We supply transport systems to car plants, where parts racks are still moved by forklift.
We want a low, driverless vehicle that drives under a rack, lifts it and carries it to the line. We expect to build 300 a year.

1. Carry a rack of 1,000 kg. Its centre of mass lies up to 600 mm above its underside and up to 100 mm off centre in any direction.
2. The racks are 1,200 mm square, with undersides 310 mm above the floor. Their corner legs leave openings of 1,000 mm on all four sides. Lift the legs at least 25 mm clear, in 5 s or less.
3. Each rack has two sockets for conical pins, 64 mm wide at the base and 20 mm high, at (305, -128) and (-305, 128) mm from its centre. A code label sits at the centre of its underside.
4. The rack must be able to keep its heading while the vehicle turns beneath it, a quarter turn in 3 s.
5. Travel at 1.2 m/s loaded, and turn on the spot within a 1,350 mm circle.
6. Floors are dry concrete with a friction of at least 0.5, steps to 3 mm and hollows to 8 mm. Every stop, even after a power cut, must be free of skidding. Floor codes mark the routes.
7. Run 8 h on a charge at a mean draw of 220 W, at 48 V. Charge at our existing contactless stations: 48 V, 20 A, coil centre 127 mm above the floor, air gap 20 to 40 mm.
8. Halls are dusty. Nothing may need grease between yearly services.
9. Meet ISO 3691-4 for work among people.
10. Weigh no more than 320 kg empty, and hang from four M12 eye bolts to DIN 580 for service.
11. Works cost no more than 14,000 euros, with tooling written off over two years.

# The design

**Fitting everything under 310 mm**

The rack sets the height. Its underside is at 310 mm and the locating pins stand 20 mm proud, so I put the deck's face at 280 and the pin tips at 300. That leaves 10 mm to drive in. A stroke of 60 takes the face to 340: the first 30 mm close the gap and the other 30 lift the legs.

From the floor up I have 25 mm of clearance, an 8 mm base plate, a working space up to 208 for wheels, lift and gearmotors, then a 16 mm carrier, the deck's bearing, a 15 mm adapter and a 12 mm deck. Wheels, lift and gearmotors have to share the working space side by side.

**Keeping grip on six wheels**

Turning on the spot calls for two driven wheels on the middle axis, with casters at bow and stern. On a rigid frame, a hollow would leave the driven wheels hanging. Sprung drive wheels would cure that, but a spring set for the empty vehicle adds no grip when a tonne comes aboard.

I choose rockers instead. Each side has a 20 mm S355 arm with a drive wheel at one end and a caster at the other, pivoted 170 mm behind the wheel and 230 ahead of the caster's swivel. The two bow casters share a cross beam with its own pivot, so the frame stands on three points. The drive wheels take 400/570 × 230/400 = 40 % of a centred weight, light or heavy, and about 42 % with their own mass. Each arm swings 3 degrees both ways onto rubber pads. An 8 mm hollow under one bow caster needs about 1.5.

The stern casters stand 80 mm inboard of the arms to clear the sides, so they twist the arm's neck as well as bend it. Standing, with the load at its worst corner, such a caster carries about 2.5 kN. That is 190 N·m of bending and, with the wheel trailing inboard, 260 N·m of twist in a 20 by 40 section: about 120 MPa combined.

**Travel**

Vehicle and rack come to about 1,280 kg. A ramp of 0.8 m/s² needs 1.0 kN, and I allow 0.2 kN for rolling. On a 135 mm wheel that is 41 N·m each. A 750 W servo of 2.39 N·m through 16:1 gives 35 N·m continuous after losses and 90 at peak, so ramps use the peak and cruising does not. At 3,000 rpm the wheel runs at 1.32 m/s. The motor lies lengthwise ahead of a right-angle gearbox, because an in-line unit on each side would fill the width that the lift needs. At a worst wheel load of 4 kN, acting 66 mm outside the nearer bearing, the 35 mm output shaft sees 63 MPa. Its 25 mm end, 25 mm from the load at the shoulder, sees 65 before the keyway is counted.

**One motor for the lift**

The load and the lifted parts weigh about 10.6 kN. Four screw jacks would lift it, but they need grease, a drive to keep them in step and four sets of nuts and thrust bearings, against both the service need and the cost.

I use one gearmotor with a 30 mm crank. Its connecting rod swings a rock shaft, and two tie rods swing a second one. Four 70 mm arms then raise the carrier through four links, and two posts guide it. At mid-stroke the crank needs 10.6 kN × 70/69 × 30 mm = 320 N·m before friction; the motor gives 2.39 × 400 = 956 before losses. The crank turns about 160 degrees at 45 degrees a second, so a stroke takes 3.6 s plus ramps. At each end it stands about 10 degrees from dead centre, where the load's lever is under 6 mm and the brake holds only some 60 N·m.

All pivots but the crank's are 25 mm steel journals in PTFE-lined bushes. The crank pin carries a sealed, lined spherical bearing, which forgives small errors of the welded frame.

**A deck that turns round a camera**

The code under the rack must be read through the deck's centre, so a central pivot is out. A sealed slewing ring with a 270 mm bore leaves room for a camera that stays still, and so needs no slip ring. A 400 W servo with 70:1 and a 22-tooth pinion on 132 teeth gives 43 degrees a second and 400 N·m. The harder case is to turn the rack itself on a standing vehicle. A uniform rack has 1,000 × 1.2²/6 = 240 kg·m², so it reaches speed in 0.45 s, and a quarter turn takes 2.6 s. Meanwhile the drive motors hold the wheels: the deck's 400 N·m push back with 540 N at each, and the brakes alone hold only 240.

The deck and adapter are aluminium 6061. In steel of the same thickness they would weigh some 57 kg more, which a vehicle near 283 kg can't spare.

**Making 300 a year**

The frame is laser-cut plate, mostly 8 and 10 mm thick, with tabs in slots so that it locates itself for welding. Welding pulls plate out of flat, so the lands under the pivots and the lift gearmotor are milled afterwards. Castings would need patterns and still need that milling.

The outer shell has dishes and recesses that folded steel can't give. Injection moulds for four parts this large can't be written off over 600 sets, so the shell is thermoformed ABS, trimmed on a router. That asks for generous radii and for walls that lean at least 1 degree.

Gearmotors, casters, slewing ring, battery, scanner and controllers are bought.

**Stopping, cables and service**

A safety scanner looks out through a slot in the bow. Pressure edges line the bow and the stern's corners. Between those corners the charging receiver wears a foam bumper switch, whose two wings, 60 mm high, cover the 100 mm of stern on each side that would else be bare. The charger plate is 372 mm wide to back them. There are stop buttons at two opposite corners. Each drive motor has a safety encoder read directly by the safety controller. Nothing scans astern, so the vehicle backs only to dock or to take a run at a step, at 0.03 m/s and with limited thrust. With a rack aboard, only that speed and thrust protect people, since the rack reaches 600 mm astern of the centre and the bumper switch 585.

Cables lie on shelves outside the frame walls and reach rockers and carrier in free loops. The drivers pass their heat to the walls, without fans.

Assembly runs upward: welded frame, lift, rockers and beam, carrier and ring, electrics, harness, covers, deck. The battery slides out astern once the charging receiver, stern cover, charger bracket and stop are off.

**Check against the brief**

- Load of 1,000 kg: not fully shown. The sections worked above stay near 140 MPa or below, ramps included, where 20 mm S355 yields at 345. Fatigue at the wheel shaft's shoulder and keyway and at the arms' welds must still be worked out; the whole frame is still to be load-tested.
- Rack fit: met on a level floor, missed in hollows. The vehicle is 855 mm wide over its antennas and 300 high, and pins and camera window match the rack. If the rack's legs stand in 8 mm hollows, only 2 mm remain over the pins, and a 3 mm step under the vehicle takes that too. The lowered deck must sit 4 mm deeper, at 276, to leave 3 mm there, and the stroke must grow to 64; room for this has to be found under the carrier and adapter, and under the eye bolts, whose shanks now end only 1.8 mm over the covers.
- Lift: the time is met, about 4 s; the clearance is missed in hollows. The stroke lifts the legs 30 mm, but under a rack that bears only on the deck's ends, with its load 100 mm off, one end sags by 5,900 × 262³ / (3 × 69,000 × 110,600) = 4.6 mm. That uses nearly all the margin over 25. An 8 mm hollow under a drive wheel lowers its pivot by 8 × 230/400 = 4.6 and, as the frame tilts, the rack's stern corner on that side by about 8, so only some 17 remain. The stroke must grow beyond 64, to about 72, or somewhat less if the deck is stiffened as well.
- Heading: met by calculation, 2.6 s.
- Speed and turning circle: met, 1.32 m/s and 1,198 mm. A second camera looks through the base plate for the floor codes; its reading at speed is to be tested.
- Hollows: met, with about 1.5 of the 3 degrees used. Steps: to be tested at speed, and missed from a standstill with the load forward. A 3 mm step needs 1.6 kN of thrust with a centred load, against 2.7 at peak. With the load 100 mm forward it needs 2.3 kN, while the tyres grip only about 2.1 on a 0.5 floor. There the vehicle backs off 0.2 m at docking speed and takes a run: at 0.2 m/s it has 26 J, and lifting the bow's 5.4 kN by 3 mm takes 16. That run is to be tested too.
- Stops without skidding: met by calculation when loaded, not yet shown empty. Controlled ramps need a friction of about 0.4 at worst. After a power cut the brakes alone act. With 3.2 N·m each they would give 2 × 3.2 × 16 / 0.0675 = 1.5 kN or 1.2 m/s², and I estimate that this would need 0.58 with the load 100 mm aside and 0.66 with it toward a front corner. The empty vehicle would skid in any case: its drive wheels carry about 42 % of 2.8 kN and grip only 0.6. So the drive brakes have 1.0 N·m, or 0.47 kN. Empty, that needs 0.47 / (0.42 × 2.8) = 0.4. Loaded, it gives 0.37 m/s², less than half of the ramps' 0.8, and needs under 0.2. A loaded stop from 1.2 m/s then takes 1.95 m, and the scanner's field must be set to cover it and the way run before the brakes act. The empty stop is to be tested, since brakes vary and a vehicle of only 250 kg would need 0.46. Gear losses help the brakes and raise that to about 0.5, so a greatest brake torque must be agreed with the maker first. If the power fails while a rack is being turned on a standing vehicle, both swing on together: the rack has 68 J, which the brakes' 176 N·m take up within 22 degrees. People must keep clear of its corners.
- Running time: 48 × 40 / 220 = 8.7 h when new, to be tested at the real duty, since 8 h take 92 % of the battery's charge. Once ageing takes over 8 %, the need is missed, so the battery must be larger. The charging receiver, rated for the stations' 48 V and 20 A, sits at 127 mm. With 18 mm of foam over its coil, the vehicle must stop 2 to 22 mm from the station to keep the air gap; this is to be tested.
- Grease: lined bushes and sealed bearings need none; the slewing ring's seal and its open teeth, which are greased at the yearly service, are to be tested in dust. The body is open below, so casters with sealed bearings and dust-proof electrics must be specified.
- ISO 3691-4: missed as it stands, and to be assessed once the scanners are right. The weak spots are the missing scanner astern and at the sides, the rack's edge, which meets people before the stern's switches do when the vehicle backs loaded, and the open gap under the deck, which closes by 60 mm as it lowers. People must keep clear then. Scanners at two opposite corners must replace the one in the bow and look all round, since the body's corners sweep past its sides in turns; room for them has to be found beside the casters. The deck may sink, or turn a rack on a standing vehicle, only while they see nobody within reach of it, and the vehicle may back with a rack aboard only while they see nobody astern.
- Mass: I budget 250 kg, and a tally of the pieces is nearer 283. Either is under 320, to be weighed. The deck takes the four eye bolts, at 0.7 kN each where DIN 580 allows 3.3.
- Cost: not costed; parts, work and tooling spread over 600 vehicles must be priced before release. The single lift motor, the laser-cut frame and the thermoformed shell serve it.

Three changes aren't yet in the model that follows: the scanners at the corners, the deeper deck with its longer stroke, and the larger battery. All hold up its release: the scanners because people could be hurt, the others because the brief isn't met without them.

design.py (build123d, millimetres) builds the pieces and their assembly, and ends with product, the parts list, where each made piece names the folder of its shop programs. Its other words: bodies: what moves as one, the first standing still; joins: how the copies of a body hold; joints: a tree, each at 0 in the pose drawn; stops: copies that meet at the end of a range; loops: pins that close a linkage; couples: gears, screws, belts and cables; rolls: how it runs on the floor; cables: drawn only; order: each copy with the way it comes from, and how far; show: about six seconds of the product at work; along: threaded on before the wire is fixed; carries: the load of its use; yearly: how many are made in a year; spec: the ratings, loads, sizes and flows of such a product; drives: what moves each axis; tools: tool points with their payload; unit: two parts of one bought reducer or screw. Part 1 of 5:

FILE: design.py
import functools
import math
import re

from build123d import *


# Body: x runs to the bow, y to the left; the origin is on the floor between the drive wheels.
HALF_W = 410
BOW_R, STERN_R, STERN_FLAT = 585, 565, 540
SKIRT_Z, SHOULDER_Z, ROOF_Z, TOP_Z = 25, 232, 253, 255
SHOULDER_ANGLE, SHOULDER_H = 27, 32
CORNER_R, EDGE_R = 26, 8
SKIN = 4
TOP_DRAFT, SIDE_DRAFT = 1.5, 1.1  # top flanges and side returns lean to leave the forming tool
BOW_SEAM, STERN_SEAM, SEAM_GAP = 362, -342, 1.5
SEAM_SCREW_X, SEAM_SCREW_Z = 10, (77, 200)
PANEL_EDGE_Y = 345
RECESS_X, RECESS_STEP_X, LEDGE_Z = (-302, 322), -22, 103
FRONT_DEPTH, REAR_DEPTH, RECESS_DRAFT, RECESS_R = 18, 45, 6, 28
ARCH_R, ARCH_Z, HUMP_R = 74, 70, 86
ARCH_CHEEK, ARCH_CHEEK_Z = (40, 20, 2), (42, 94)  # angle section
SLOT_Z, SLOT_HALF_W, SLOT_CORNER = (65, 100), 366, 8
LIGHT_Z, LIGHT_L, LIGHT_H, LIGHT_ANGLE = 121, 165, 17, 31.5
STOP_Z, DISH_D, DISH_DEPTH, DISH_DRAFT = 180, 48, 14, 36
BUMPER_Z, BUMPER_H, BOW_BUMPER_T, STERN_BUMPER_T, BUMPER_CAP, RAIL_T = 37, 22, 8, 10, 8, 4
BOW_BUMPER_SPAN, STERN_BUMPER_SPAN, RAIL_EDGE_R = 84, 24, 0.5
BOW_RAIL_SCREWS, STERN_RAIL_SCREWS = (-37, -22, -7.5, 7.5, 22, 37), (-9, 9)
CONTROL_X, CONTROL_Z, CONTROL_H, CONTROL_T = (-4, 298), 186, 54, 1.5
BUTTON_Z, DEVICE_HOLE = 182, 22.3  # IEC 60947-5-1 mounting hole
RIGHT_CONTROLS, LEFT_CONTROLS, ANTENNA_X = (28, 83, 138, 193), (30, 76, 122), 270
DISPLAY_AT, DISPLAY_SIZE = (-204, 169), (132, 74)
HATCH_AT, HATCH_SIZE, HATCH_PITCH, HATCH_WINDOW = (-153, 58), (64, 48), (54, 38), (42, 30)
DATA_PLATE_AT, DATA_PLATE_SIZE = (-158, 194), (96, 67)
LEDGE_SCREW_X, LEDGE_SCREW_Y = -108, 386
CHARGER_Z, CHARGER_PLATE, CHARGER_WINDOW = 127, (372, 200), (184, 130)
CHARGER_SCREWS = [(s * y, z) for s in (-1, 1) for y, z in ((136, -80), (108, 0), (136, 90), (72, 90))]
BOW_LEAD, STERN_LEAD, RAIL_SCREW_RISE = 40.5, 5, 1
PITCH = {3: 0.5, 4: 0.7, 5: 0.8, 6: 1.0, 8: 1.25, 10: 1.5, 12: 1.0, 16: 2.0, 22: 1.0}  # M12 and M22 are the fine threads of sensors and panel devices
TAP_DRILL = {3: 2.5, 4: 3.3, 5: 4.2, 6: 5.0, 8: 6.8, 10: 8.5, 12: 11.0, 16: 14.0}
EDGE_THREAD, END_THREAD, SUNK_HEAD = 12, 18, 2.24
EDGE_BREAK = 0.3  # cut edges that a hand meets are chamfered so much, or tumbled
CLEAR = {3: 3.4, 4: 4.5, 5: 5.5, 6: 6.6, 8: 9, 10: 11}
CLINCH, INSERT_D = {3: (4.2, 6.3), 4: (5.4, 7.9), 5: (6.4, 8.7)}, 4  # hole and body of self-clinching nuts; hole of an M3 heat-set insert
UP, DOWN = (Align.CENTER, Align.CENTER, Align.MIN), (Align.CENTER, Align.CENTER, Align.MAX)
SIDES = (-1, 1)
BOW_RAIL_HOLES, STERN_RAIL_HOLES = (*BOW_RAIL_SCREWS, BOW_LEAD), [s * LIGHT_ANGLE + a for s in SIDES for a in (*STERN_RAIL_SCREWS, STERN_LEAD)]
CHARGER_T, RECEIVER, RECEIVER_BOSS, RECEIVER_PITCH, RECEIVER_HOLE = 2, (176, 170, 30), (130, 120, 13), (100, 90), 24
RECEIVER_COIL, PAD_LEAD = (156, 150, 12), (83, 0)  # the coil lies under a sensing pad, which fills its air gap
RECEIVER_WING, RECEIVER_WING_AT = (100, 60, 20), (136, -40)  # the pad's wings lie on the charger plate, between the heads of its screws
HATCH_T, DATA_PLATE_T, PANE_T, PANE_LAP, DIFFUSER_T = 1.5, 0.5, 3, 9, 5


def ring_of(radius, count, start=0):
    return [polar(radius, start + 360 * k / count) for k in range(count)]


def polar(radius, angle, about=(0, 0)):
    return about[0] + radius * math.cos(math.radians(angle)), about[1] + radius * math.sin(math.radians(angle))


def grid(pitch, about=(0, 0)):
    return [(about[0] + i * pitch[0] / 2, about[1] + j * pitch[1] / 2) for i in SIDES for j in SIDES]


def bearing_of(a, b):
    return math.degrees(math.atan2(b[1] - a[1], b[0] - a[0]))


# Deck
DECK_Z, DECK_T, DECK_SIZE, DECK_R, DECK_BLENDS = 268, 12, (1024, 768), 541, (200, 300)
DECK_WINDOW_D, DECK_WINDOW_BORE, LAMP_HOLE, LAMPS = 66, 58, 34, ring_of(57, 4)
DECK_SCREWS, DECK_SCREW_SEAT = ring_of(116, 8) + ring_of(195, 8), (9.5, 6)
DOWEL_D, DOWEL_PRESS, DOWEL_SLIP, DECK_DOWEL_HOLE, DECK_DOWELS = 8, 7.97, 8.03, 8.2, ring_of(238, 2)
EYE_HOLE_D, EYE_HOLES = 16, grid((825, 468))
EYE_THREAD, EYE_PITCH, EYE_NUT_L, EYE_NUT_FLANGE = 12, 1.75, 11, (28, 4)  # for DIN 580 M12 eye bolts, which hoist the empty robot at 0.7 kN each
CONES, CONE_D, CONE_TIP_D, CONE_H, CONE_RIM, CONE_BORE, CONE_SPIGOT = [(305, -128), (-305, 128)], 64, 26, 20, 3, 20, (19.7, 11)
CONE_SPANNER, CONE_SPANNER_D, CONE_SPANNER_Z = ring_of(22, 2, -30), 6, 6
SPARE_HOLES = [(x + s * 12, -y) for x, y in CONES for s in SIDES]

# Drive wheels
WHEEL_D, WHEEL_W, WHEEL_Y, CORE_D, TREAD_EDGE = 135, 50, 347, 96, 5
AXLE_Z, CORE_DISH = WHEEL_D / 2, (86, 2)
CORE_RIM, RIM_HOLE_D, RIM_HOLES = (119, 34), 6, ring_of(53.5, 10, 13)
WHEEL_SCREWS, WHEEL_SCREW_SEAT, JACK_HOLES = ring_of(35, 5, -5), (11, 7), ring_of(38, 2, 49)
HUB_D, HUB_PLAY, HUB_L, HUB_RECESS = 54, 0.1, 48, (40, 12)
HUB_FLANGE, AXLE_D, AXLE_KEY = (86, 10), 25, (8, 7, 28, 4, 3.3)  # key: width, height, length, depth in shaft and hub, DIN 6885
JACK_RELIEF = WHEEL_W - HUB_FLANGE[1] - EDGE_THREAD  # the M6 jacking threads lie behind it and run out at the hub's flange

# Frame
BASE_T, BASE_GAP, WALL_T, WALL_Y, WALL_TOP, WALL_X = 8, 6, 10, 210, 248, (-313, 298)
BASE_TOP, WALL_OUT = SKIRT_Z + BASE_T, WALL_Y + WALL_T
WHEEL_BAY, WHEEL_BAY_Y, CASTER_HOLE, CAMERA_HOLE = 140, 224, 156, 68
TAB, TAB_PLAY, WALL_TABS, BULKHEAD_TABS, RIB_TAB = (30, 6), 0.1, (-235, -110, 120, 250), (-120, 120), 60
BATTERY_WINDOW = (130, 170)
FRONT_BULKHEAD_X, REAR_BULKHEAD_X, REAR_BULKHEAD_TOP = 280, -305, 232
WALL_WINDOWS = [((-5, 112), (110, 70)), ((205, 108), (110, 96))]
CABLE_SLOT_Z, CABLE_SLOT = 221, (300, 26)
FRONT_WINDOWS = [((0, CABLE_SLOT_Z), CABLE_SLOT), ((-132, 102), (96, 84)), ((132, 102), (96, 84)), ((0, 125), (70, 44))]
REAR_WINDOWS = [((s * 98, 122), (156, 156)) for s in SIDES]  # the tie rods go in through them
WALL_CABLE_HOLE, WALL_CABLE_D = (-274, 150), 34
GLAND_X, GLAND_Z, GLAND_SLOT, GLAND_BORES = (86, 260), 176, (28, 13), {8: 6, 5: -6}  # each bore grips its cable, 8 or more under the lowered skirt
TIE_HOLE, WALL_TIE_HOLES = CLEAR[6], [(-275, 105), (-110, 150), (100, 62), (86, 228), (272, 100)]
SHELF_X, SHELF_W, SHELF_T, SHELF_Z, SHELF_TIES, SHELF_RELIEF = (-215, 295), 75, 3, 164, (82, 20, 6, 3), (180, 10)
SHELF_CORNER, SHELF_NOTCH = 48, (110, 27)
RIB_T, RIB_L, RIB_OFFSET, BEAM_RIB_Y, RIB_TOP = 8, 143, 66, 58, 58
RIB_PROFILE = [(0, BASE_TOP), (RIB_L, BASE_TOP), (RIB_L, RIB_TOP), (85, RIB_TOP), (20, 95), (0, 95)]
SEAT_SIZE, SEAT_Y, SEAT_T, SEAT_WINDOW = (180, 200), -31, 18, (110, 130)
SEAT_PLATE_T, SEAT_LAND, SEAT_CLAMPS = 20, 108, ring_of(82, 2, 90)  # the land is milled after welding
UPPER_COVER, UPPER_COVER_X, UPPER_COVER_T = (700, 686), 10, 1.5  # it drops in last, between the other covers
UPPER_SCREW_X = (-280, -190, 190, 270)
POST_W, POST_T, POST_TOP, POST_FOOT, POST_SCREW_Y = 40, 5, 215, 42, 29
LEDGE_BRACKET_W, LEDGE_BRACKET_T, LEDGE_BRACKET_DEPTH, LEDGE_BRACKET_REACH = 30, 5, 44, 36
LEDGE_FOOT_W, LEDGE_FOOT_SCREWS = 68, [(s * 24, 26) for s in SIDES]
CHARGER_BRACKET_W, CHARGER_BRACKET_T, CHARGER_BRACKET_TOP, CHARGER_FOOT, CHARGER_FOOT_SCREWS = 292, 3, 226, 31, [(y, -20) for y in (-100, 0, 100)]

# Pins and bushes
PIN_D, PIN_PLAY, BUSH_D, BUSH_FLANGE, BUSH_L, END_PLAY = 25, 0.04, 28, (35, 1.5), (10, 15), 0.5
JOURNAL_D, BUSH_GAP = PIN_D - PIN_PLAY, BUSH_FLANGE[1] + END_PLAY
GROOVE_D, GROOVE_W, RING_T, PIN_END, LEAD_IN = 23.9, 1.3, 1.2, 3, 0.5  # DIN 471 groove for a 25 shaft
PRESS_FIT, PIN_SEAT_D, PIN_HEAD = 0.04, PIN_D + 0.05, (30, 3)
END_WASHER = (36, 6)

# Suspension
# With 1,000 kg, centred 600 over the raised deck, each drive wheel carries 2.7 kN (the two 42 % of all), a stern caster 1.7 and a bow caster 1.9.
# The controller's ramps of 0.8 m/s2 need a friction of 0.22, and 0.4 with the load 100 off in the worst direction. The brakes alone give 0.37 m/s2
# and need under 0.2, wherever the load stands; on the empty robot they give 1.7 m/s2 and need 0.4.
# The bow stays down to 2.3 m/s2, which is more than the motors' peak, and to 1.2 with the load 100 aft.
ROCKER_T, PIVOT_X, PIVOT_Z, SWING, ROCKER_Y, BEAM_X = 20, -170, 70, 3, 325, 400
BOSS_D, BOSS_L, BOSS_SHOULDER, WELD_PLAY = 42, 50, 46, 0.1
STOP_PAD, ROCKER_STOPS, BEAM_STOP = (56, 24, 8), (-162, 272), 258  # from the pivots; a rocker's whole load on one wheel gives 4 MPa on a pad


def stop_face(far):
    """The height, so far from a pivot, of a face that lies flat on its pad at the end of the swing."""
    return PIVOT_Z - (PIVOT_Z - BASE_TOP - STOP_PAD[2]) / math.cos(math.radians(SWING)) + far * math.tan(math.radians(SWING))


BELLY, RIB_NOTCH_Z, ROCKER_CLAMP = (22, 39), 66, (-305, 95)  # the hole holds the rocker's tail down for boring
ROCKER_BELLY = [BELLY, (54, RIB_NOTCH_Z), (100, RIB_NOTCH_Z)]
ROCKER_HEEL, ROCKER_TOE = ([(PIVOT_X + far, stop_face(abs(far))) for far in (stop - 36, stop + 36)] for stop in ROCKER_STOPS)
CASTER_H, CASTER_WHEEL_D, CASTER_TRAIL, CASTER_TOP, CASTER_PITCH, CASTER_PLATE_T = 105, 75, 25, (100, 84, 8), (80, 60), 10
REAR_CASTER, FRONT_CASTER_Y, CASTER_WHEEL_W, CASTER_WHEEL_GAP = (-400, 245), 150, 28, 20.6
ARM_FOOT_Z = CASTER_H + CASTER_PLATE_T
ROCKER_NECK_Z, ROCKER_THROAT, ROCKER_THROAT_R = ARM_FOOT_Z + 40, (-324, ARM_FOOT_Z), 20  # the caster stands inboard, so it bends and twists the neck over the throat
ROCKER_TAIL = [(-240, 116), (-320, ROCKER_NECK_Z), (-365, ROCKER_NECK_Z), (-418, 136), (-418, ARM_FOOT_Z), ROCKER_THROAT, (ROCKER_THROAT[0], 80)]
ROCKER_PROFILE = [(-58, 25), (56, 25), *ROCKER_TOE, (ROCKER_TOE[1][0], 74), (58, 100), (58, 135), (-70, 135), (-110, 116), *ROCKER_TAIL,
                  (ROCKER_HEEL[0][0], 68), *ROCKER_HEEL, *[(PIVOT_X + s * x, z) for s in SIDES for x, z in ROCKER_BELLY[::s]]]
BEAM_HALF = [BELLY, (42, RIB_NOTCH_Z), (68, RIB_NOTCH_Z), (88, ARM_FOOT_Z), (226, ARM_FOOT_Z), *[(far, stop_face(far)) for far in (226, 272)], (244, 133), (90, 146)]
ROCKER_PLATE, BEAM_PLATE = [(-54, -44), (54, -44), (54, 98), (-25, 98), (-54, 58)], (108, 88)
PIVOT_SEAT_W, PIVOT_FOOT, PIVOT_SCREW_X, SEAT_DOWEL_DEPTH = 48, (88, 12), 35, 10
PIVOT_LAND, PIVOT_LAND_DEPTH = (98, 104, 11), 0.5  # milled in the base after welding
LAND_Z, PIVOT_LANDS = BASE_TOP - PIVOT_LAND_DEPTH, [*(Pos(PIVOT_X, s * ROCKER_Y) for s in SIDES), Pos(BEAM_X, 0) * Rot(Z=90)]
SEAT_OFFSET = (BOSS_L + ROCKER_T) / 2 + BUSH_GAP
PIVOT_GRIP = SEAT_OFFSET + ROCKER_T / 2 + END_PLAY
SEAT_DOWELS = [(PIVOT_X, s * ROCKER_Y + k * SEAT_OFFSET) for s in SIDES for k in SIDES] + [(BEAM_X + k * SEAT_OFFSET, 0) for k in SIDES]
GEARBOX_PILOT, GEARBOX_SCREWS = 60, [(s * x, z) for x, z in ((45, -28), (45, 12), (45, 52), (15, 52)) for s in SIDES]
DRIVE_INPUT = (70, 32.5, -45)
GUARD_W, GUARD_T, GUARD_Z, GUARD_LIP = 130, 2, (40, 80), 23

# Lift
STROKE, ARM, LEVER, LINK_L, ROD_L, THROW = 60, 70, 69, 80, 213, 30
LINK_T, EYE_R, HUB_R, TIE_W, TUBE_D, TUBE_WALL = 15, 21, 32, 16, 45, 10
SPIGOT_D, SPIGOT_FLAT, SPIGOT_PLAY, TUBE_SEAT = 40, 18, 0.15, 16
LUG_X, SHAFT_Z, CRANK_AT, ROD_Y = 160, 132, (-125, 125), -112
ARM_SWING = math.degrees(math.asin(STROKE / 2 / ARM))
ARM_TIPS = [(s * LUG_X, SHAFT_Z - STROKE / 2) for s in SIDES]
SHAFTS = [polar(-ARM, -ARM_SWING, tip) for tip in ARM_TIPS]
TIE_PINS = [polar(ARM, -90 - ARM_SWING, shaft) for shaft in SHAFTS]
LUG_PINS = [(x, z + LINK_L) for x, z in ARM_TIPS]
SIDE_ROOM = 7  # between bell cranks and walls, for the pins' heads and the skirt
BELL_IN = WALL_Y - SIDE_ROOM - LINK_T
BELL_Y, LINK_Y = BELL_IN + LINK_T / 2, BELL_IN - BUSH_GAP - LINK_T / 2
LINK_GRIP = BUSH_GAP + LINK_T + END_PLAY
# The drive lever's chord points at the crank's axis.
LEVER_MID = bearing_of(CRANK_AT, SHAFTS[1]) - 90 - math.degrees(math.asin(LEVER * math.cos(math.radians(ARM_SWING)) / math.dist(CRANK_AT, SHAFTS[1])))
ROD_PIN, ROD_PIN_UP = (polar(LEVER, LEVER_MID + s * ARM_SWING, SHAFTS[1]) for s in SIDES)


def crank_angle(pin):
    far = math.dist(CRANK_AT, pin)
    return bearing_of(CRANK_AT, pin) - math.degrees(math.acos((far**2 + THROW**2 - ROD_L**2) / (2 * far * THROW)))


CRANK_DOWN, CRANK_UP = crank_angle(ROD_PIN), crank_angle(ROD_PIN_UP)
CRANK_PIN = polar(THROW, CRANK_DOWN, CRANK_AT)
CRANK_D, CRANK_T, CRANK_PILOT, CRANK_SHOULDER, M8_SEAT = 100, 16, (40, 4), (30, 2), (14, 8.5)
CRANK_SCREWS, CRANK_DOWEL, CRANK_DOWEL_L = [polar(39, a) for a in (60, 105, 150, 210, 255, 300)], polar(39, 180), 24
CRANK_H = CRANK_T + CRANK_SHOULDER[1] + ROCKER_T - 0.5
CRANK_Y = ROD_Y + ROCKER_T / 2 + CRANK_SHOULDER[1] + CRANK_T
BALL_JOINT, ROD_EYE_R, ROD_W, LEVER_HUB_R, LEVER_EYE_R = (42, 16, 35.5), 30, 30, 32, 22  # GE 25 UK-2RS: outside, outer ring's width, sphere
FORK_W, FORK_GAP, FORK_ROOT, ROD_PIN_FLANGE, ROD_PIN_SCREW = 52, ROCKER_T + 2 * BUSH_GAP, 33, (52, 4), 20
LEVER_DOWEL_ANGLE = 180 - LEVER_MID  # round the tube, from its flats
LIFT_FOOT_T, LIFT_FEET = 12, [(s * 75, -depth) for s in SIDES for depth in (18, 53, 88)]
LIFT_GEARBOX_L, LIFT_DOWELS = 105, [(-75, -35.5), (75, -70.5)]
STUB_FLANGE, STUB_PILOT, STUB_SCREWS, STUB_L = (60, 6), 36, ring_of(23, 4, 45), WALL_T + SIDE_ROOM + BUSH_L[1]
SHIM_T = 1  # shims of 0.3 to 2 are picked at assembly, to suit the spacing of the welded walls
STUB_SHOULDER = WALL_T + SIDE_ROOM - BUSH_GAP - SHIM_T
GUIDE_Y, GUIDE_H, GUIDE_R, GUIDE_FLANGE, GUIDE_PITCH = 172, 37, 22, (90, 16), (70, 16)
GUIDE_FOOT_H, GUIDE_REBATE = 31, 9  # the skirt passes in the rebate
GUIDE_D, GUIDE_COLLAR, GUIDE_SCREWS = PIN_D - 0.2, (60, 10), ring_of(23, 4, 45)  # the play lets a wall lean 0.3 degrees
GUIDE_SEAT, BUFFER_T = 5, 4  # the buffers give 0.5 if the crank runs on to a dead centre
GUIDE_BACK, GUIDE_RUN = WALL_Y - SHIM_T - GUIDE_Y, STROKE + GUIDE_H + 2 * (BUSH_FLANGE[1] + BUFFER_T)
GUIDE_DROP = GUIDE_RUN + GUIDE_COLLAR[1]
GUIDE_POST_L = GUIDE_DROP + GUIDE_SEAT - 0.5
LUG_W, LUG_SCREW_X, LUG_REBATE_Y, LUG_SEAT = 52, 18, 176, 1.5
LIMIT_LEAD = 2  # the head of the rear tie pin reaches a sensor so far before each end of the stroke
LIMIT_SENSORS = [(SHAFTS[0][0] + s * ((STROKE + PIN_HEAD[0]) / 2 - LIMIT_LEAD), TIE_PINS[0][1]) for s in SIDES]

# Carrier and deck rotation
CARRIER_Z, CARRIER_T, CARRIER_SIZE, CARRIER_HOLE, CARRIER_LOBE = 208, 16, (380, 406), 220, 104
RING_SEAT_D, RING_SEAT_DEPTH = 336, 1  # milled flat for the slewing ring
CARRIER_TOP, RING_SEAT_T = CARRIER_Z + CARRIER_T, CARRIER_T - RING_SEAT_DEPTH
RING_Z = CARRIER_Z + RING_SEAT_T
MODULE, RING_TEETH, PINION_TEETH, BACKLASH = 3, 132, 22, 0.08
RING_H, RING_STEP, RING_BORE, RACE_D = 25, 5, 270, 330
INNER_SCREWS, INNER_DOWELS, OUTER_SCREWS, OUTER_DOWELS = ring_of(148, 8, 22.5), ring_of(148, 2), ring_of(181, 8, 22.5), ring_of(181, 2, 10)
PINION_ANGLE = -7.5 * 360 / RING_TEETH
PINION_AT = polar(MODULE * (RING_TEETH + PINION_TEETH) / 2, PINION_ANGLE)
PINION_Z, PINION_W, PINION_BORE, PINION_RECESS, PINION_HUB, PINION_KEY = 225, 26, 25, 38, (42, 11), AXLE_KEY
TURN_FRAME, TURN_JOURNAL, TURN_PILOT, TURN_TAPS, TURN_INPUT = 90, 35, 60, ring_of(40, 4, 45), (0, 85, -45)
TURN_SCREWS = [(PINION_AT[0] + x, PINION_AT[1] + y) for x, y in TURN_TAPS]
ZERO_SENSOR, SENSOR_HOLE, SENSOR_GAP = polar(122, 10), 12.5, 2
ADAPTER_T, ADAPTER_D, ADAPTER_BORE, ADAPTER_HOLES, ADAPTER_HOLE_D = 15, 500, 200, ring_of(140, 8, 22.5), 40
ADAPTER_Z = DECK_Z - ADAPTER_T
LUG_SCREWS = [(x + s * LUG_SCREW_X, y) for x, y in grid((2 * LUG_X, 2 * BELL_Y)) for s in SIDES]
GUIDES = [(0, s * GUIDE_Y) for s in SIDES]
COLLAR_SCREWS = [(x + u, y + v) for x, y in GUIDES for u, v in GUIDE_SCREWS]
LIFT_SKIRT_X, LIFT_SKIRT_T, LIFT_SKIRT_Z, SKIRT_THREAD = 264, 1.5, (WALL_TOP - STROKE, ADAPTER_Z - 3), 8
SKIRT_SCREWS = [(x, CARRIER_Z + CARRIER_T / 2) for x in (40, LUG_X)]
FINGER_GAP = 4  # ISO 13857: a slot that keeps a fingertip out
HATCHWAY = (2 * (LIFT_SKIRT_X + LIFT_SKIRT_T + FINGER_GAP), CARRIER_SIZE[1] + 2 * (LIFT_SKIRT_T + FINGER_GAP))
BRIDGE, BRIDGE_T, BRIDGE_SCREWS, CAMERA_PITCH, CAMERA_PLUG_HOLE = (264, 64), 3, ring_of(121, 2, 90), (36, 36), 20

# Electrics
SHEET = 2
CAMERA_BRACKET_W, CAMERA_BRACKET_H, CAMERA_BRACKET_SPAN, CAMERA_FEET = 52, 86, (55, 82), ring_of(71, 2, 90)
BATTERY, BATTERY_X, BATTERY_FOOT, BATTERY_RIM, BATTERY_TRAY_PITCH = (184, 326), -407, 4, 22, (100, 200)
RETAINER, RETAINER_T, RETAINER_SCREW_Y = (94, 140), 4, (-50, 0, 50)
BATTERY_STOP, BATTERY_STOP_T, BATTERY_STOP_X = (230, 28, 26), 3, BATTERY_X - BATTERY[0] / 2 - END_PLAY
FOAM, FOAM_X, FOAM_GAP = (60, 130, 6), -350, 4
TRAY, TRAY_Z, TRAY_BACK, TRAY_LIP, TRAY_SCREW_Y, TRAY_SCREW_Z = (240, 396), 163, 38, 16, (-150, 0, 150), 188
TRAY_PILLARS = [(460, s * 40) for s in SIDES]
SCANNER_X, SCANNER_W, SCANNER_PITCH, SCANNER_TRAY_TOP = 520, 80, (50, 98), 103
SCANNER_WALL, SCANNER_PILLARS = [(494, 50), (460, 346)], [(x, s * y) for x, y in ((535, 110), (492, 260)) for s in SIDES]
BOARD, BOARD_T, BOARD_AT, BOARD_PITCH, BOARD_LIFT = (80, 100), 1.6, (468, 122), (70, 90), 8
SUPPLY_PLUG, BUS_PLUG, OUTPUT_PLUGS = (-22, 43), (0, -44), [(34, 14 * k) for k in range(-2, 3)]
SENSOR_PLUGS, PANEL_PLUGS = [(-34, 30 - 13 * k) for k in range(3)], [(-34, -13), (-34, -29)]
SPEAKER_AT, SPEAKER_PITCH = (494, -8), (44, 44)
EAR_T, EAR_L, PAD_T, PLUG_H, RACK_Z = 3, 14, 1, 6, 208
# Length, width and height of each boxed unit, and its sockets on top.
UNITS = {
    "driver": ((102, 72, 30), [(0, 24), (0, -24), (-38, 0), (-38, 24), (38, 24), (38, -24)]),  # motor, encoder, supply, two for the bus, brake resistor
    **dict.fromkeys(("fuse", "charge fuse", "control fuse", "precharge"), ((44, 34, 28), [(0, -8), (0, 8)])),
    **dict.fromkeys(("right resistor", "left resistor"), ((100, 50, 26), [(38, 0)])),
    "release": ((84, 26, 24), [(x, 0) for x in (-32, -16, 16, 32)]),  # two brakes, read-back, supply
    "contactor": ((50, 50, 48), [(0, 8), (0, -8), (-16, -16), (-16, 16)]),
    "busbar": ((40, 64, 30), [(-10, -8), (-10, 24), (10, 8), (10, 24), (-10, -24), (10, -24)]),
    "converter": ((130, 64, 34), [(-52, 0), (52, 0)]),
    "controller": ((130, 100, 36), [(x, y) for y in (-34, 34) for x in (-48, 0, 48)]),
    "safety": ((96, 100, 36), [(x, y) for y in (-13, 13, 39, -39) for x in (-36, -12, 12, 36)]),
    "switch": ((86, 42, 24), [(x, 0) for x in (-35, -21, -7, 7, 21, 35)]),
    "radio": ((76, 44, 22), [(x, 0) for x in (-27, -9, 9, 27)]),
    "terminals": ((98, 26, 24), [(14 * k, 0) for k in range(-3, 4)]),
    "imu": ((40, 40, 18), [(0, 0)]),
}
DRIVER_X = (0, 173)
RIGHT_RACK = {"fuse": (-266, 190), "precharge": (-266, 228), "contactor": (-182, RACK_Z), "busbar": (-105, RACK_Z)}
LEFT_RACK = {"charge fuse": RIGHT_RACK["fuse"], "control fuse": RIGHT_RACK["precharge"], "converter": (-150, RACK_Z)}  # both walls have the same holes
ON_TRAY = {"controller": (360, -110, 90), "safety": (368, 125, 90), "switch": (440, -130, 90), "radio": (495, -130, 90), "terminals": (365, 15, 0), "release": (365, -14, 0)}
ON_BASE = {"imu": (200, -20, 90), "right resistor": (270, -295, -90), "left resistor": (270, 295, 90)}
JUNCTION, JUNCTION_AT, JUNCTION_INLETS, JUNCTION_OUTLETS = (32, 76, 28), (28, 285), (-30, -18, -6, 6, 18, 30), (-22, 0, 22)  # from an end cover's seam
TIE_MOUNT, BULKHEAD_TIES = (19, 19, 4), [(s * y, z) for y, z in ((50, 125), (165, 180), (100, GLAND_Z)) for s in SIDES]
FOLD_Y, FOLD_Z, RELEASE_TIE, SPEED_TIE = 321, 243, (160, 309, 170), (285, 235, 159)
CARRIER_TIES, CABLE_DROP = [(x, s * y) for x, y in ((120, 110), (150, 155)) for s in SIDES], (178, 155, 150)


def ears(unit, x=0, y=0, angle=0):
    return [polar(s * (UNITS[unit][0][0] + EAR_L) / 2, angle, (x, y)) for s in SIDES]


# Tapped holes of the frame, by thread size
PIVOT_SCREWS = [p for s in SIDES for p in grid((2 * PIVOT_SCREW_X, 2 * SEAT_OFFSET), (PIVOT_X, s * ROCKER_Y))] + grid((2 * SEAT_OFFSET, 2 * PIVOT_SCREW_X), (BEAM_X, 0))
POST_SCREWS = [(x + k * SEAM_SCREW_X, s * (HALF_W - SKIN - POST_SCREW_Y)) for s in SIDES for x in (STERN_SEAM, BOW_SEAM) for k in SIDES]
BRACKET_SCREWS = [(SKIN - STERN_FLAT - v, u) for u, v in CHARGER_FOOT_SCREWS]
LEDGE_SCREWS = [(LEDGE_SCREW_X + u, s * (HALF_W - LEDGE_BRACKET_DEPTH + v)) for s in SIDES for u, v in LEDGE_FOOT_SCREWS]
BASE_TAPS = {8: PIVOT_SCREWS, 6: POST_SCREWS + BRACKET_SCREWS + LEDGE_SCREWS, 5: CAMERA_FEET + grid(BATTERY_TRAY_PITCH, (BATTERY_X, 0)) + TRAY_PILLARS + SCANNER_PILLARS,
             4: grid(SCANNER_PITCH, (SCANNER_X, 0)) + [p for unit, at in ON_BASE.items() for p in ears(unit, *at)]}
GUIDE_Z = CARRIER_Z - GUIDE_COLLAR[1] - BUFFER_T - BUSH_FLANGE[1] - GUIDE_H
WALL_TAPS = {12: LIMIT_SENSORS, 8: grid(GUIDE_PITCH, (0, GUIDE_Z + GUIDE_FOOT_H / 2)), 5: [(x + u, z + v) for x, z in SHAFTS for u, v in STUB_SCREWS],
             4: [p for x in DRIVER_X for p in ears("driver", x, RACK_Z)] + sorted({p for unit, at in (RIGHT_RACK | LEFT_RACK).items() for p in ears(unit, *at)})}
SEAT_TAPS, FOOT_DOWELS = ([(x, CRANK_Y - z - SEAT_Y) for x, z in places] for places in (LIFT_FEET, LIFT_DOWELS))
TRAY_NUTS = [p for unit, at in ON_TRAY.items() for p in ears(unit, *at)] + grid(SPEAKER_PITCH, SPEAKER_AT)
CARRIER_TAPS = {8: INNER_SCREWS, 5: BRIDGE_SCREWS}


# Features and sketches that several pieces use

def facing(point, way, x_dir=None):
    """The place at a point whose z points that way."""
    return Plane(point, x_dir=x_dir or ((0, 1, 0) if abs(way[0]) > 0.9 else (1, 0, 0)), z_dir=way).location


def mouths(part, z, *diameters):
    """The full circles of those diameters at that height."""
    return [e for e in part.edges().filter_by(GeomType.CIRCLE) if e.is_closed and abs(e.arc_center.Z - z) < 0.001 and any(abs(2 * e.radius - d) < 0.001 for d in diameters)]


def rims(part):
    """The edges of a plate's outline and holes, on both faces."""
    faces = part.faces().filter_by(Plane.XY).sort_by(Axis.Z)
    return faces[0].edges() + faces[-1].edges()


@functools.cache
def blind_thread(size, depth):
    """A blind tapped hole down from z = 0: the thread, three pitches of core hole, and the drill's point."""
    core, floor = TAP_DRILL[size] / 2, -depth - 3 * PITCH[size]
    with BuildPart(mode=Mode.PRIVATE) as part:
        with BuildSketch(Plane.XZ):
            Polygon((0, 0), (0, floor - core * math.tan(math.radians(31))), (core, floor), (core, -depth), (size / 2, -depth), (size / 2, 0), align=None)
        revolve()
    return part.part


def blind_seat(d, depth):
    """A blind reamed hole down from z = 0, with the drilled hole and its point under it."""
    core = (DOWEL_D - 0.3) / 2
    with BuildPart(mode=Mode.PRIVATE) as part:
        with BuildSketch(Plane.XZ):
            Polygon((0, 0), (0, -depth - 1 - core * math.tan(math.radians(20))), (core, -depth - 1), (core, -depth), (d / 2, -depth), (d / 2, 0), align=None)
        revolve()
    return part.part


def holes(table):
    """Circles from {diameter: places}."""
    with BuildSketch(mode=Mode.PRIVATE) as sketch:
        for d, places in table.items():
            with Locations(places):
                Circle(d / 2)
    return sketch.sketch


def windows(table):
    with BuildSketch(mode=Mode.PRIVATE) as sketch:
        for at, size in table:
            with Locations(at):
                RectangleRounded(*size, 12)
    return sketch.sketch


def tabs(places):
    """They stand a frame plate in its slots in the base."""
    with BuildSketch(mode=Mode.PRIVATE) as sketch:
        with Locations([(along, BASE_TOP) for along in places]):
            Rectangle(*TAB, align=(Align.CENTER, Align.MAX))
    return sketch.sketch


def spigot(play=0):
    """The end of a torque tube; its flat clocks the bell crank."""
    with BuildSketch(mode=Mode.PRIVATE) as sketch:
        Circle(SPIGOT_D / 2 + play)
        split(bisect_by=Plane.YZ.offset(SPIGOT_FLAT + play), keep=Keep.BOTTOM)
    return sketch.sketch


def bent_section(points, t, ratio=1):
    """The section of a sheet whose middle runs through the points, bent with an inside radius of so many thicknesses."""
    points = [Vector(p) for p in points]
    ways = [(b - a).normalized() for a, b in zip(points, points[1:])]
    turns = list(zip(ways[:1] + ways, ways + ways[-1:]))
    half = [Vector(0, 0, 1).cross(a + b) * (t / 2 / (1 + a.dot(b))) for a, b in turns]
    with BuildSketch(mode=Mode.PRIVATE) as sketch:
        Polygon(*[p - h for p, h in zip(points, half)], *[p + h for p, h in zip(points, half)][::-1], align=None)
        for p, h, (a, b) in list(zip(points, half, turns))[1:-1]:
            inward = h if a.cross(b).Z > 0 else -h
            fillet(sketch.vertices().sort_by_distance(p + inward)[0], ratio * t)
            fillet(sketch.vertices().sort_by_distance(p - inward)[0], (ratio + 1) * t)
    return sketch.sketch


def lever(length, hub_r, eye_r):
    """Two bosses along x, joined by their tangents."""
    angle = math.degrees(math.acos((hub_r - eye_r) / length))
    with BuildSketch(mode=Mode.PRIVATE) as sketch:
        with BuildLine():
            hub = ThreePointArc(polar(hub_r, angle), (-hub_r, 0), polar(hub_r, -angle))
            eye = ThreePointArc(polar(eye_r, -angle, (length, 0)), (length + eye_r, 0), polar(eye_r, angle, (length, 0)))
            Line(hub @ 1, eye @ 0)
            Line(eye @ 1, hub @ 0)
        make_face()
    return sketch.sketch


def dog_bone(length, first_r, width):
    with BuildSketch(mode=Mode.PRIVATE) as sketch:
        Rectangle(length, width, align=(Align.MIN, Align.CENTER))
        Circle(first_r)
        with Locations((length, 0)):
            Circle(EYE_R)
        fillet([v for v in sketch.vertices() if abs(abs(v.Y) - width / 2) < 0.01], 20)
    return sketch.sketch


def gear(teeth):
    """Involute teeth of 20 degrees, the first on +x."""
    pitch_r, pressure = MODULE * teeth / 2, math.radians(20)
    base_r, root_r, tip_r = pitch_r * math.cos(pressure), pitch_r - 1.25 * MODULE, pitch_r + MODULE
    start = max(base_r, root_r)
    radii = [start + (tip_r - start) * f for f in (0, 0.12, 0.35, 0.65, 1)] if start > root_r else [root_r, pitch_r, tip_r]

    def half(r):
        roll = math.acos(min(base_r / r, 1))
        return math.degrees((math.pi * MODULE / 2 - BACKLASH) / (2 * pitch_r) + math.tan(pressure) - pressure - math.tan(roll) + roll)

    edges = []
    for k in range(teeth):
        middle = 360 * k / teeth
        for s in SIDES:
            flank = [polar(r, middle + s * half(r)) for r in radii]
            edges += [Edge.make_three_point_arc(*flank[i:i + 3]) for i in range(0, len(flank) - 1, 2)]
            if start > root_r:
                edges.append(Edge.make_line(polar(root_r, middle + s * half(start)), flank[0]))
        edges.append(Edge.make_three_point_arc(*(polar(tip_r, middle + s * half(tip_r)) for s in (-1, 0, 1))))
        edges.append(Edge.make_three_point_arc(*(polar(root_r, middle + a) for a in (half(start), 180 / teeth, 360 / teeth - half(start)))))
    return Face(Wire.combine(edges, 1e-6)[0])


# Frame

def base_openings(face):
    """Those for casters, battery and camera."""
    return [wire for wire in face.inner_wires() if wire.bounding_box().size.X > 2 * TAB[0]]


def make_base_plate():
    with BuildPart() as part:
        with BuildSketch() as plan:
            side, bow, stern, flat = HALF_W - BASE_GAP, BOW_R - BASE_GAP, STERN_R - BASE_GAP, STERN_FLAT - BASE_GAP
            bow_x, stern_x, flat_y = math.sqrt(bow**2 - side**2), math.sqrt(stern**2 - side**2), math.sqrt(stern**2 - flat**2)
            with BuildLine():
                ThreePointArc((bow_x, -side), (bow, 0), (bow_x, side))
                Line((-flat, -flat_y), (-flat, flat_y))
                for s in SIDES:
                    Line((bow_x, s * side), (-stern_x, s * side))
                    RadiusArc((-stern_x, s * side), (-flat, s * flat_y), -s * stern)
            make_face()
            fillet(plan.vertices(), CORNER_R)
            with Locations([(0, s * HALF_W) for s in SIDES]):
                RectangleRounded(WHEEL_BAY, 2 * (HALF_W - WHEEL_BAY_Y), 8, mode=Mode.SUBTRACT)
            casters = [(x, s * y) for x, y in (REAR_CASTER, (BEAM_X, FRONT_CASTER_Y)) for s in SIDES]
            add(holes({CASTER_HOLE: casters, CAMERA_HOLE: [(0, 0)], DOWEL_PRESS: SEAT_DOWELS, **BASE_TAPS}), mode=Mode.SUBTRACT)
            add(windows([((BATTERY_X, 0), BATTERY_WINDOW)]), mode=Mode.SUBTRACT)
            for thickness, angle, places in ((WALL_T, 0, [(x, s * (WALL_Y + WALL_T / 2)) for x in WALL_TABS for s in SIDES]),
                                             (WALL_T, 90, [(x + WALL_T / 2, y) for x in (REAR_BULKHEAD_X, FRONT_BULKHEAD_X) for y in BULKHEAD_TABS]),
                                             (RIB_T, 90, grid((2 * RIB_OFFSET, 2 * (WALL_OUT + RIB_TAB)), (PIVOT_X, 0))),
                                             (RIB_T, 0, [(FRONT_BULKHEAD_X + WALL_T + RIB_TAB, s * BEAM_RIB_Y) for s in SIDES])):
                with Locations(places):
                    Rectangle(TAB[0] + 2 * TAB_PLAY, thickness + 2 * TAB_PLAY, angle, mode=Mode.SUBTRACT)
        extrude(amount=BASE_T)
        sole, top = part.faces().filter_by(Plane.XY).sort_by(Axis.Z)
        chamfer([*sole.edges(), *(e for wire in (top.outer_wire(), *base_openings(top)) for e in wire.edges())], EDGE_BREAK)
        with BuildSketch(Plane.XY.offset(BASE_T)):
            with Locations(PIVOT_LANDS):
                RectangleRounded(*PIVOT_LAND)
        extrude(amount=-PIVOT_LAND_DEPTH, mode=Mode.SUBTRACT)
    return part.part


def make_side_wall():
    with BuildPart() as part:
        with BuildSketch():
            with Locations((WALL_X[0], BASE_TOP)):
                Rectangle(WALL_X[1] - WALL_X[0], WALL_TOP - BASE_TOP, align=Align.MIN)
            add(tabs(WALL_TABS))
            add(windows(WALL_WINDOWS), mode=Mode.SUBTRACT)
            add(holes({STUB_PILOT: SHAFTS, WALL_CABLE_D: [WALL_CABLE_HOLE], TIE_HOLE: WALL_TIE_HOLES, **WALL_TAPS}), mode=Mode.SUBTRACT)
            with Locations([(x, GLAND_Z) for x in GLAND_X]):
                SlotOverall(*GLAND_SLOT, mode=Mode.SUBTRACT)
        extrude(amount=WALL_T)
        with Locations([facing((x, WALL_TOP, WALL_T / 2), (0, 1, 0)) for x in UPPER_SCREW_X]):
            add(blind_thread(5, EDGE_THREAD), mode=Mode.SUBTRACT)
    return part.part


def make_front_bulkhead():
    with BuildPart() as part:
        with BuildSketch():
            with Locations((-WALL_Y, BASE_TOP)):
                Rectangle(2 * WALL_Y, WALL_TOP - BASE_TOP, align=Align.MIN)
            add(tabs(BULKHEAD_TABS))
            add(windows(FRONT_WINDOWS), mode=Mode.SUBTRACT)
            add(holes({5: [(y, TRAY_SCREW_Z) for y in TRAY_SCREW_Y]}), mode=Mode.SUBTRACT)
        extrude(amount=WALL_T)
    return part.part


def make_rear_bulkhead():
    with BuildPart() as part:
        with BuildSketch():
            with Locations((-WALL_Y, BASE_TOP)):
                Rectangle(2 * WALL_Y, REAR_BULKHEAD_TOP - BASE_TOP, align=Align.MIN)
            add(tabs(BULKHEAD_TABS))
            add(windows(REAR_WINDOWS), mode=Mode.SUBTRACT)
        extrude(amount=WALL_T)
        with Locations([facing((y, REAR_BULKHEAD_TOP, WALL_T / 2), (0, 1, 0)) for y in RETAINER_SCREW_Y]):
            add(blind_thread(5, EDGE_THREAD), mode=Mode.SUBTRACT)
    return part.part


def make_rib():
    """A pair carries each pivot's pull into the wall: the welded frame sees about 110 MPa at the rated load."""
    with BuildPart() as part:
        with BuildSketch():
            Polygon(*RIB_PROFILE, align=None)
            add(tabs([RIB_TAB]))
        extrude(amount=RIB_T)
    return part.part


def make_harness_shelf():
    with BuildPart() as part:
        with BuildSketch() as plan:
            Rectangle(SHELF_X[1] - SHELF_X[0], SHELF_W)
            chamfer(plan.vertices().group_by(Axis.Y)[-1], SHELF_CORNER)
            with Locations([(s * (PIVOT_X - sum(SHELF_X) / 2), SHELF_W / 2) for s in SIDES]):
                RectangleRounded(SHELF_NOTCH[0], 2 * SHELF_NOTCH[1], 8, mode=Mode.SUBTRACT)  # cutter, reamer and key reach the pivot seats past it
            with Locations((0, -SHELF_W / 2)):
                RectangleRounded(SHELF_RELIEF[0], 2 * SHELF_RELIEF[1], 5, mode=Mode.SUBTRACT)
            with GridLocations(*SHELF_TIES):
                Circle(TIE_HOLE / 2, mode=Mode.SUBTRACT)
        extrude(amount=SHELF_T)
    return part.part


def make_gearmotor_seat():
    with BuildPart() as part:
        with BuildSketch():
            RectangleRounded(*SEAT_SIZE, 12)
            add(windows([((0, 0), SEAT_WINDOW)]), mode=Mode.SUBTRACT)
            add(holes({10: SEAT_TAPS, DOWEL_PRESS: FOOT_DOWELS, CLEAR[6]: SEAT_CLAMPS}), mode=Mode.SUBTRACT)
        extrude(amount=SEAT_PLATE_T)
        with Locations((0, 0, SEAT_T)):
            Box(SEAT_SIZE[0], SEAT_LAND, SEAT_PLATE_T, align=UP, mode=Mode.SUBTRACT)
    return part.part


def make_ledge_bracket():
    t, slope = LEDGE_BRACKET_T, math.radians(RECESS_DRAFT)

    def height(out):
        return LEDGE_Z - BASE_TOP + (LEDGE_BRACKET_DEPTH - out) * math.tan(slope) - (SKIN + t / 2) / math.cos(slope)

    with BuildPart() as part:
        with BuildSketch(Plane.YZ):
            add(bent_section([(t / 2, LEDGE_BRACKET_REACH), (t / 2, t / 2), (height(t / 2), t / 2), (height(LEDGE_BRACKET_REACH), LEDGE_BRACKET_REACH)], t, 1.5))
        extrude(amount=LEDGE_BRACKET_W / 2, both=True)
        with BuildSketch(Plane.XZ):
            with Locations((0, LEDGE_BRACKET_REACH)):
                RectangleRounded(LEDGE_FOOT_W, LEDGE_BRACKET_REACH - 3 * t, 4, align=(Align.CENTER, Align.MAX))
            add(holes({CLEAR[6]: LEDGE_FOOT_SCREWS}), mode=Mode.SUBTRACT)
        extrude(amount=-t)
        with Locations(ledge_in_bracket()):
            Cylinder(5 / 2, 4 * t, mode=Mode.SUBTRACT)
    return part.part


def ledge_in_bracket():
    return Plane(side_face(1, LEDGE_BRACKET_DEPTH, LEDGE_SCREW_X, BASE_TOP).location.inverse() * ledge(1).offset(-SKIN).location)


def make_cover_post():
    with BuildPart() as part:
        with BuildSketch(Plane.YZ):
            add(bent_section([(-POST_FOOT, POST_T / 2), (-POST_T / 2, POST_T / 2), (-POST_T / 2, POST_TOP - BASE_TOP)], POST_T, 1.5))
        extrude(amount=POST_W / 2, both=True)
        extrude(holes({CLEAR[6]: [(s * SEAM_SCREW_X, -POST_SCREW_Y) for s in SIDES]}), POST_T, mode=Mode.SUBTRACT)
        with BuildSketch(Plane.XZ):
            add(holes({5: [(s * SEAM_SCREW_X, z - BASE_TOP) for s in SIDES for z in SEAM_SCREW_Z]}))
        extrude(amount=POST_T, mode=Mode.SUBTRACT)
    return part.part


def make_charger_bracket():
    t = CHARGER_BRACKET_T
    with BuildPart() as part:
        with BuildSketch(Plane.YZ):
            add(bent_section([(-CHARGER_FOOT, t / 2), (-t / 2, t / 2), (-t / 2, CHARGER_BRACKET_TOP - BASE_TOP)], t))
        extrude(amount=CHARGER_BRACKET_W / 2, both=True)
        extrude(holes({CLEAR[6]: CHARGER_FOOT_SCREWS}), t, mode=Mode.SUBTRACT)
        with BuildSketch(Plane.XZ):
            with Locations((0, CHARGER_Z - BASE_TOP)):
                RectangleRounded(*CHARGER_WINDOW, 8)
                with Locations(CHARGER_SCREWS):
                    Circle(CLINCH[5][0] / 2)
        extrude(amount=t, mode=Mode.SUBTRACT)
    return part.part


def make_upper_cover():
    with BuildPart() as part:
        with BuildSketch():
            with Locations((UPPER_COVER_X, 0)):
                RectangleRounded(*UPPER_COVER, 4)
            RectangleRounded(*HATCHWAY, 2 * LIFT_SKIRT_T + FINGER_GAP, mode=Mode.SUBTRACT)
            add(holes({CLEAR[5]: [(x, s * (WALL_Y + WALL_T / 2)) for x in UPPER_SCREW_X for s in SIDES]}), mode=Mode.SUBTRACT)
        extrude(amount=UPPER_COVER_T)
    return part.part


# Suspension

def make_rocker():
    with BuildPart() as part:
        with BuildSketch() as profile:
            Polygon(*ROCKER_PROFILE, align=None)
            fillet(profile.vertices().sort_by_distance(ROCKER_THROAT)[1:], 8)
            fillet(profile.vertices().sort_by_distance(ROCKER_THROAT)[0], ROCKER_THROAT_R)
            add(holes({GEARBOX_PILOT: [(0, AXLE_Z)], BOSS_D + WELD_PLAY: [(PIVOT_X, PIVOT_Z)], CLEAR[8]: [ROCKER_CLAMP, *((x, AXLE_Z + z) for x, z in GEARBOX_SCREWS)]}), mode=Mode.SUBTRACT)
        extrude(amount=ROCKER_T)
        chamfer(mouths(part.part, ROCKER_T, BOSS_D + WELD_PLAY, GEARBOX_PILOT), LEAD_IN)
    return part.part

def make_caster_beam():
    with BuildPart() as part:
        with BuildSketch() as profile:
            Polygon(*BEAM_HALF, *[(-y, z) for y, z in BEAM_HALF[::-1]], align=None)
            fillet(profile.vertices(), 6)
            add(holes({BOSS_D + WELD_PLAY: [(0, PIVOT_Z)]}), mode=Mode.SUBTRACT)
        extrude(amount=ROCKER_T)
        chamfer(mouths(part.part, ROCKER_T, BOSS_D + WELD_PLAY), LEAD_IN)
    return part.part


def make_pivot_boss():
    """It sets a pivot's two bushes 40 apart: 23 MPa when one caster meets a sill."""
    with BuildPart() as part:
        Cylinder(BOSS_D / 2, BOSS_L)
        with Locations((0, 0, ROCKER_T / 2)):
            Cylinder(BOSS_SHOULDER / 2, (BOSS_L - ROCKER_T) / 2, align=UP)
        Cylinder(BUSH_D / 2, BOSS_L, mode=Mode.SUBTRACT)
        chamfer(mouths(part.part, BOSS_L / 2, BUSH_D) + mouths(part.part, -BOSS_L / 2, BUSH_D, BOSS_D), LEAD_IN)
    return part.part


def make_rocker_plate():
    with BuildPart() as part:
        with BuildSketch() as plan:
            Polygon(*ROCKER_PLATE, align=None)
            fillet(plan.vertices(), 8)
            add(holes({CLEAR[8]: grid(CASTER_PITCH)}), mode=Mode.SUBTRACT)
        extrude(amount=CASTER_PLATE_T)
    return part.part


def make_beam_plate():
    with BuildPart() as part:
        with BuildSketch():
            RectangleRounded(*BEAM_PLATE, 8)
            add(holes({CLEAR[8]: grid(CASTER_PITCH)}), mode=Mode.SUBTRACT)
        extrude(amount=CASTER_PLATE_T)
    return part.part


def make_pivot_seat():
    rise = PIVOT_Z - LAND_Z
    with BuildPart() as part:
        with BuildSketch() as profile:
            Circle(PIVOT_SEAT_W / 2)
            with Locations((0, -rise)):
                Rectangle(PIVOT_SEAT_W, rise, align=(Align.CENTER, Align.MIN))
                Rectangle(*PIVOT_FOOT, align=(Align.CENTER, Align.MIN))
            fillet([v for v in profile.vertices() if abs(v.Y + rise - PIVOT_FOOT[1]) < 0.01], 2)
            Circle(PIN_D / 2, mode=Mode.SUBTRACT)
        extrude(amount=ROCKER_T)
        chamfer(mouths(part.part, ROCKER_T, PIN_D), LEAD_IN)
        with BuildSketch(Plane.XZ):
            add(holes({CLEAR[8]: [(s * PIVOT_SCREW_X, ROCKER_T / 2) for s in SIDES]}))
        extrude(amount=rise, mode=Mode.SUBTRACT)
        with Locations(facing((0, -rise, ROCKER_T / 2), (0, -1, 0))):
            add(blind_seat(DOWEL_SLIP, SEAT_DOWEL_DEPTH), mode=Mode.SUBTRACT)
    return part.part


def make_pivot_pin():
    with BuildPart() as part:
        Cylinder(JOURNAL_D / 2, 2 * (PIVOT_GRIP + GROOVE_W + PIN_END))
        chamfer(part.edges().filter_by(GeomType.CIRCLE), 1)
        with Locations([(0, 0, s * (PIVOT_GRIP + GROOVE_W / 2)) for s in SIDES]):
            Cylinder(PIN_D, GROOVE_W, mode=Mode.SUBTRACT)
            Cylinder(GROOVE_D / 2, GROOVE_W)
    return part.part


def make_stop_pad():
    """90 Shore A."""
    with BuildPart() as part:
        Box(*STOP_PAD, align=UP)
    return part.part


def make_wheel_guard():
    with BuildPart() as part:
        with BuildSketch(Plane.YZ):
            add(bent_section([(GUARD_Z[0], GUARD_T / 2), (GUARD_Z[1], GUARD_T / 2), (GUARD_Z[1], GUARD_LIP)], GUARD_T))
        extrude(amount=GUARD_W / 2, both=True)
        extrude(holes({CLEAR[8]: GEARBOX_SCREWS[4:]}), GUARD_T, mode=Mode.SUBTRACT)
    return part.part


# Drive wheels

def make_wheel_hub():
    with BuildPart() as part:
        Cylinder(HUB_FLANGE[0] / 2, HUB_FLANGE[1], align=UP)
        Cylinder((HUB_D - HUB_PLAY) / 2, HUB_L, align=UP)
        with Locations((0, 0, HUB_L)):
            CounterBoreHole(AXLE_D / 2, HUB_RECESS[0] / 2, HUB_RECESS[1])
        chamfer(mouths(part.part, HUB_L, HUB_D - HUB_PLAY, HUB_RECESS[0]) + mouths(part.part, 0, AXLE_D), 1)
        Box(AXLE_D / 2 + AXLE_KEY[4], AXLE_KEY[0], HUB_L, align=(Align.MIN, Align.CENTER, Align.MIN), mode=Mode.SUBTRACT)
        extrude(holes({6: WHEEL_SCREWS}), HUB_FLANGE[1], mode=Mode.SUBTRACT)
    return part.part


def core_rim():
    """The pierced rim inside the tread"""
    with BuildPart(mode=Mode.PRIVATE) as part:
        with BuildSketch(Plane.XY.offset(WHEEL_W / 2)):
            Circle(CORE_RIM[0] / 2)
            add(holes({RIM_HOLE_D: RIM_HOLES}), mode=Mode.SUBTRACT)
        extrude(amount=CORE_RIM[1] / 2, both=True)
        chamfer([e for s in SIDES for e in mouths(part.part, (WHEEL_W + s * CORE_RIM[1]) / 2, CORE_RIM[0])], 1)
    return part.part


def make_wheel_core():
    with BuildPart() as part:
        Cylinder(CORE_D / 2, WHEEL_W, align=UP)
        add(core_rim())
        with Locations((0, 0, WHEEL_W)):
            Cylinder(CORE_DISH[0] / 2, CORE_DISH[1], align=DOWN, mode=Mode.SUBTRACT)
        Cylinder(HUB_D / 2, WHEEL_W, align=UP, mode=Mode.SUBTRACT)
        Cylinder(HUB_FLANGE[0] / 2 + 0.5, HUB_FLANGE[1], align=UP, mode=Mode.SUBTRACT)
        chamfer(mouths(part.part, WHEEL_W - CORE_DISH[1], HUB_D) + mouths(part.part, HUB_FLANGE[1], HUB_D), 1)
        chamfer(mouths(part.part, WHEEL_W, CORE_DISH[0]) + mouths(part.part, 0, HUB_FLANGE[0] + 1), EDGE_BREAK)
        with Locations([(x, y, WHEEL_W) for x, y in WHEEL_SCREWS]):
            CounterBoreHole(CLEAR[6] / 2, WHEEL_SCREW_SEAT[0] / 2, WHEEL_SCREW_SEAT[1])
        with Locations([(x, y, WHEEL_W) for x, y in JACK_HOLES]):
            CounterBoreHole(6 / 2, CLEAR[6] / 2, JACK_RELIEF)
    return part.part
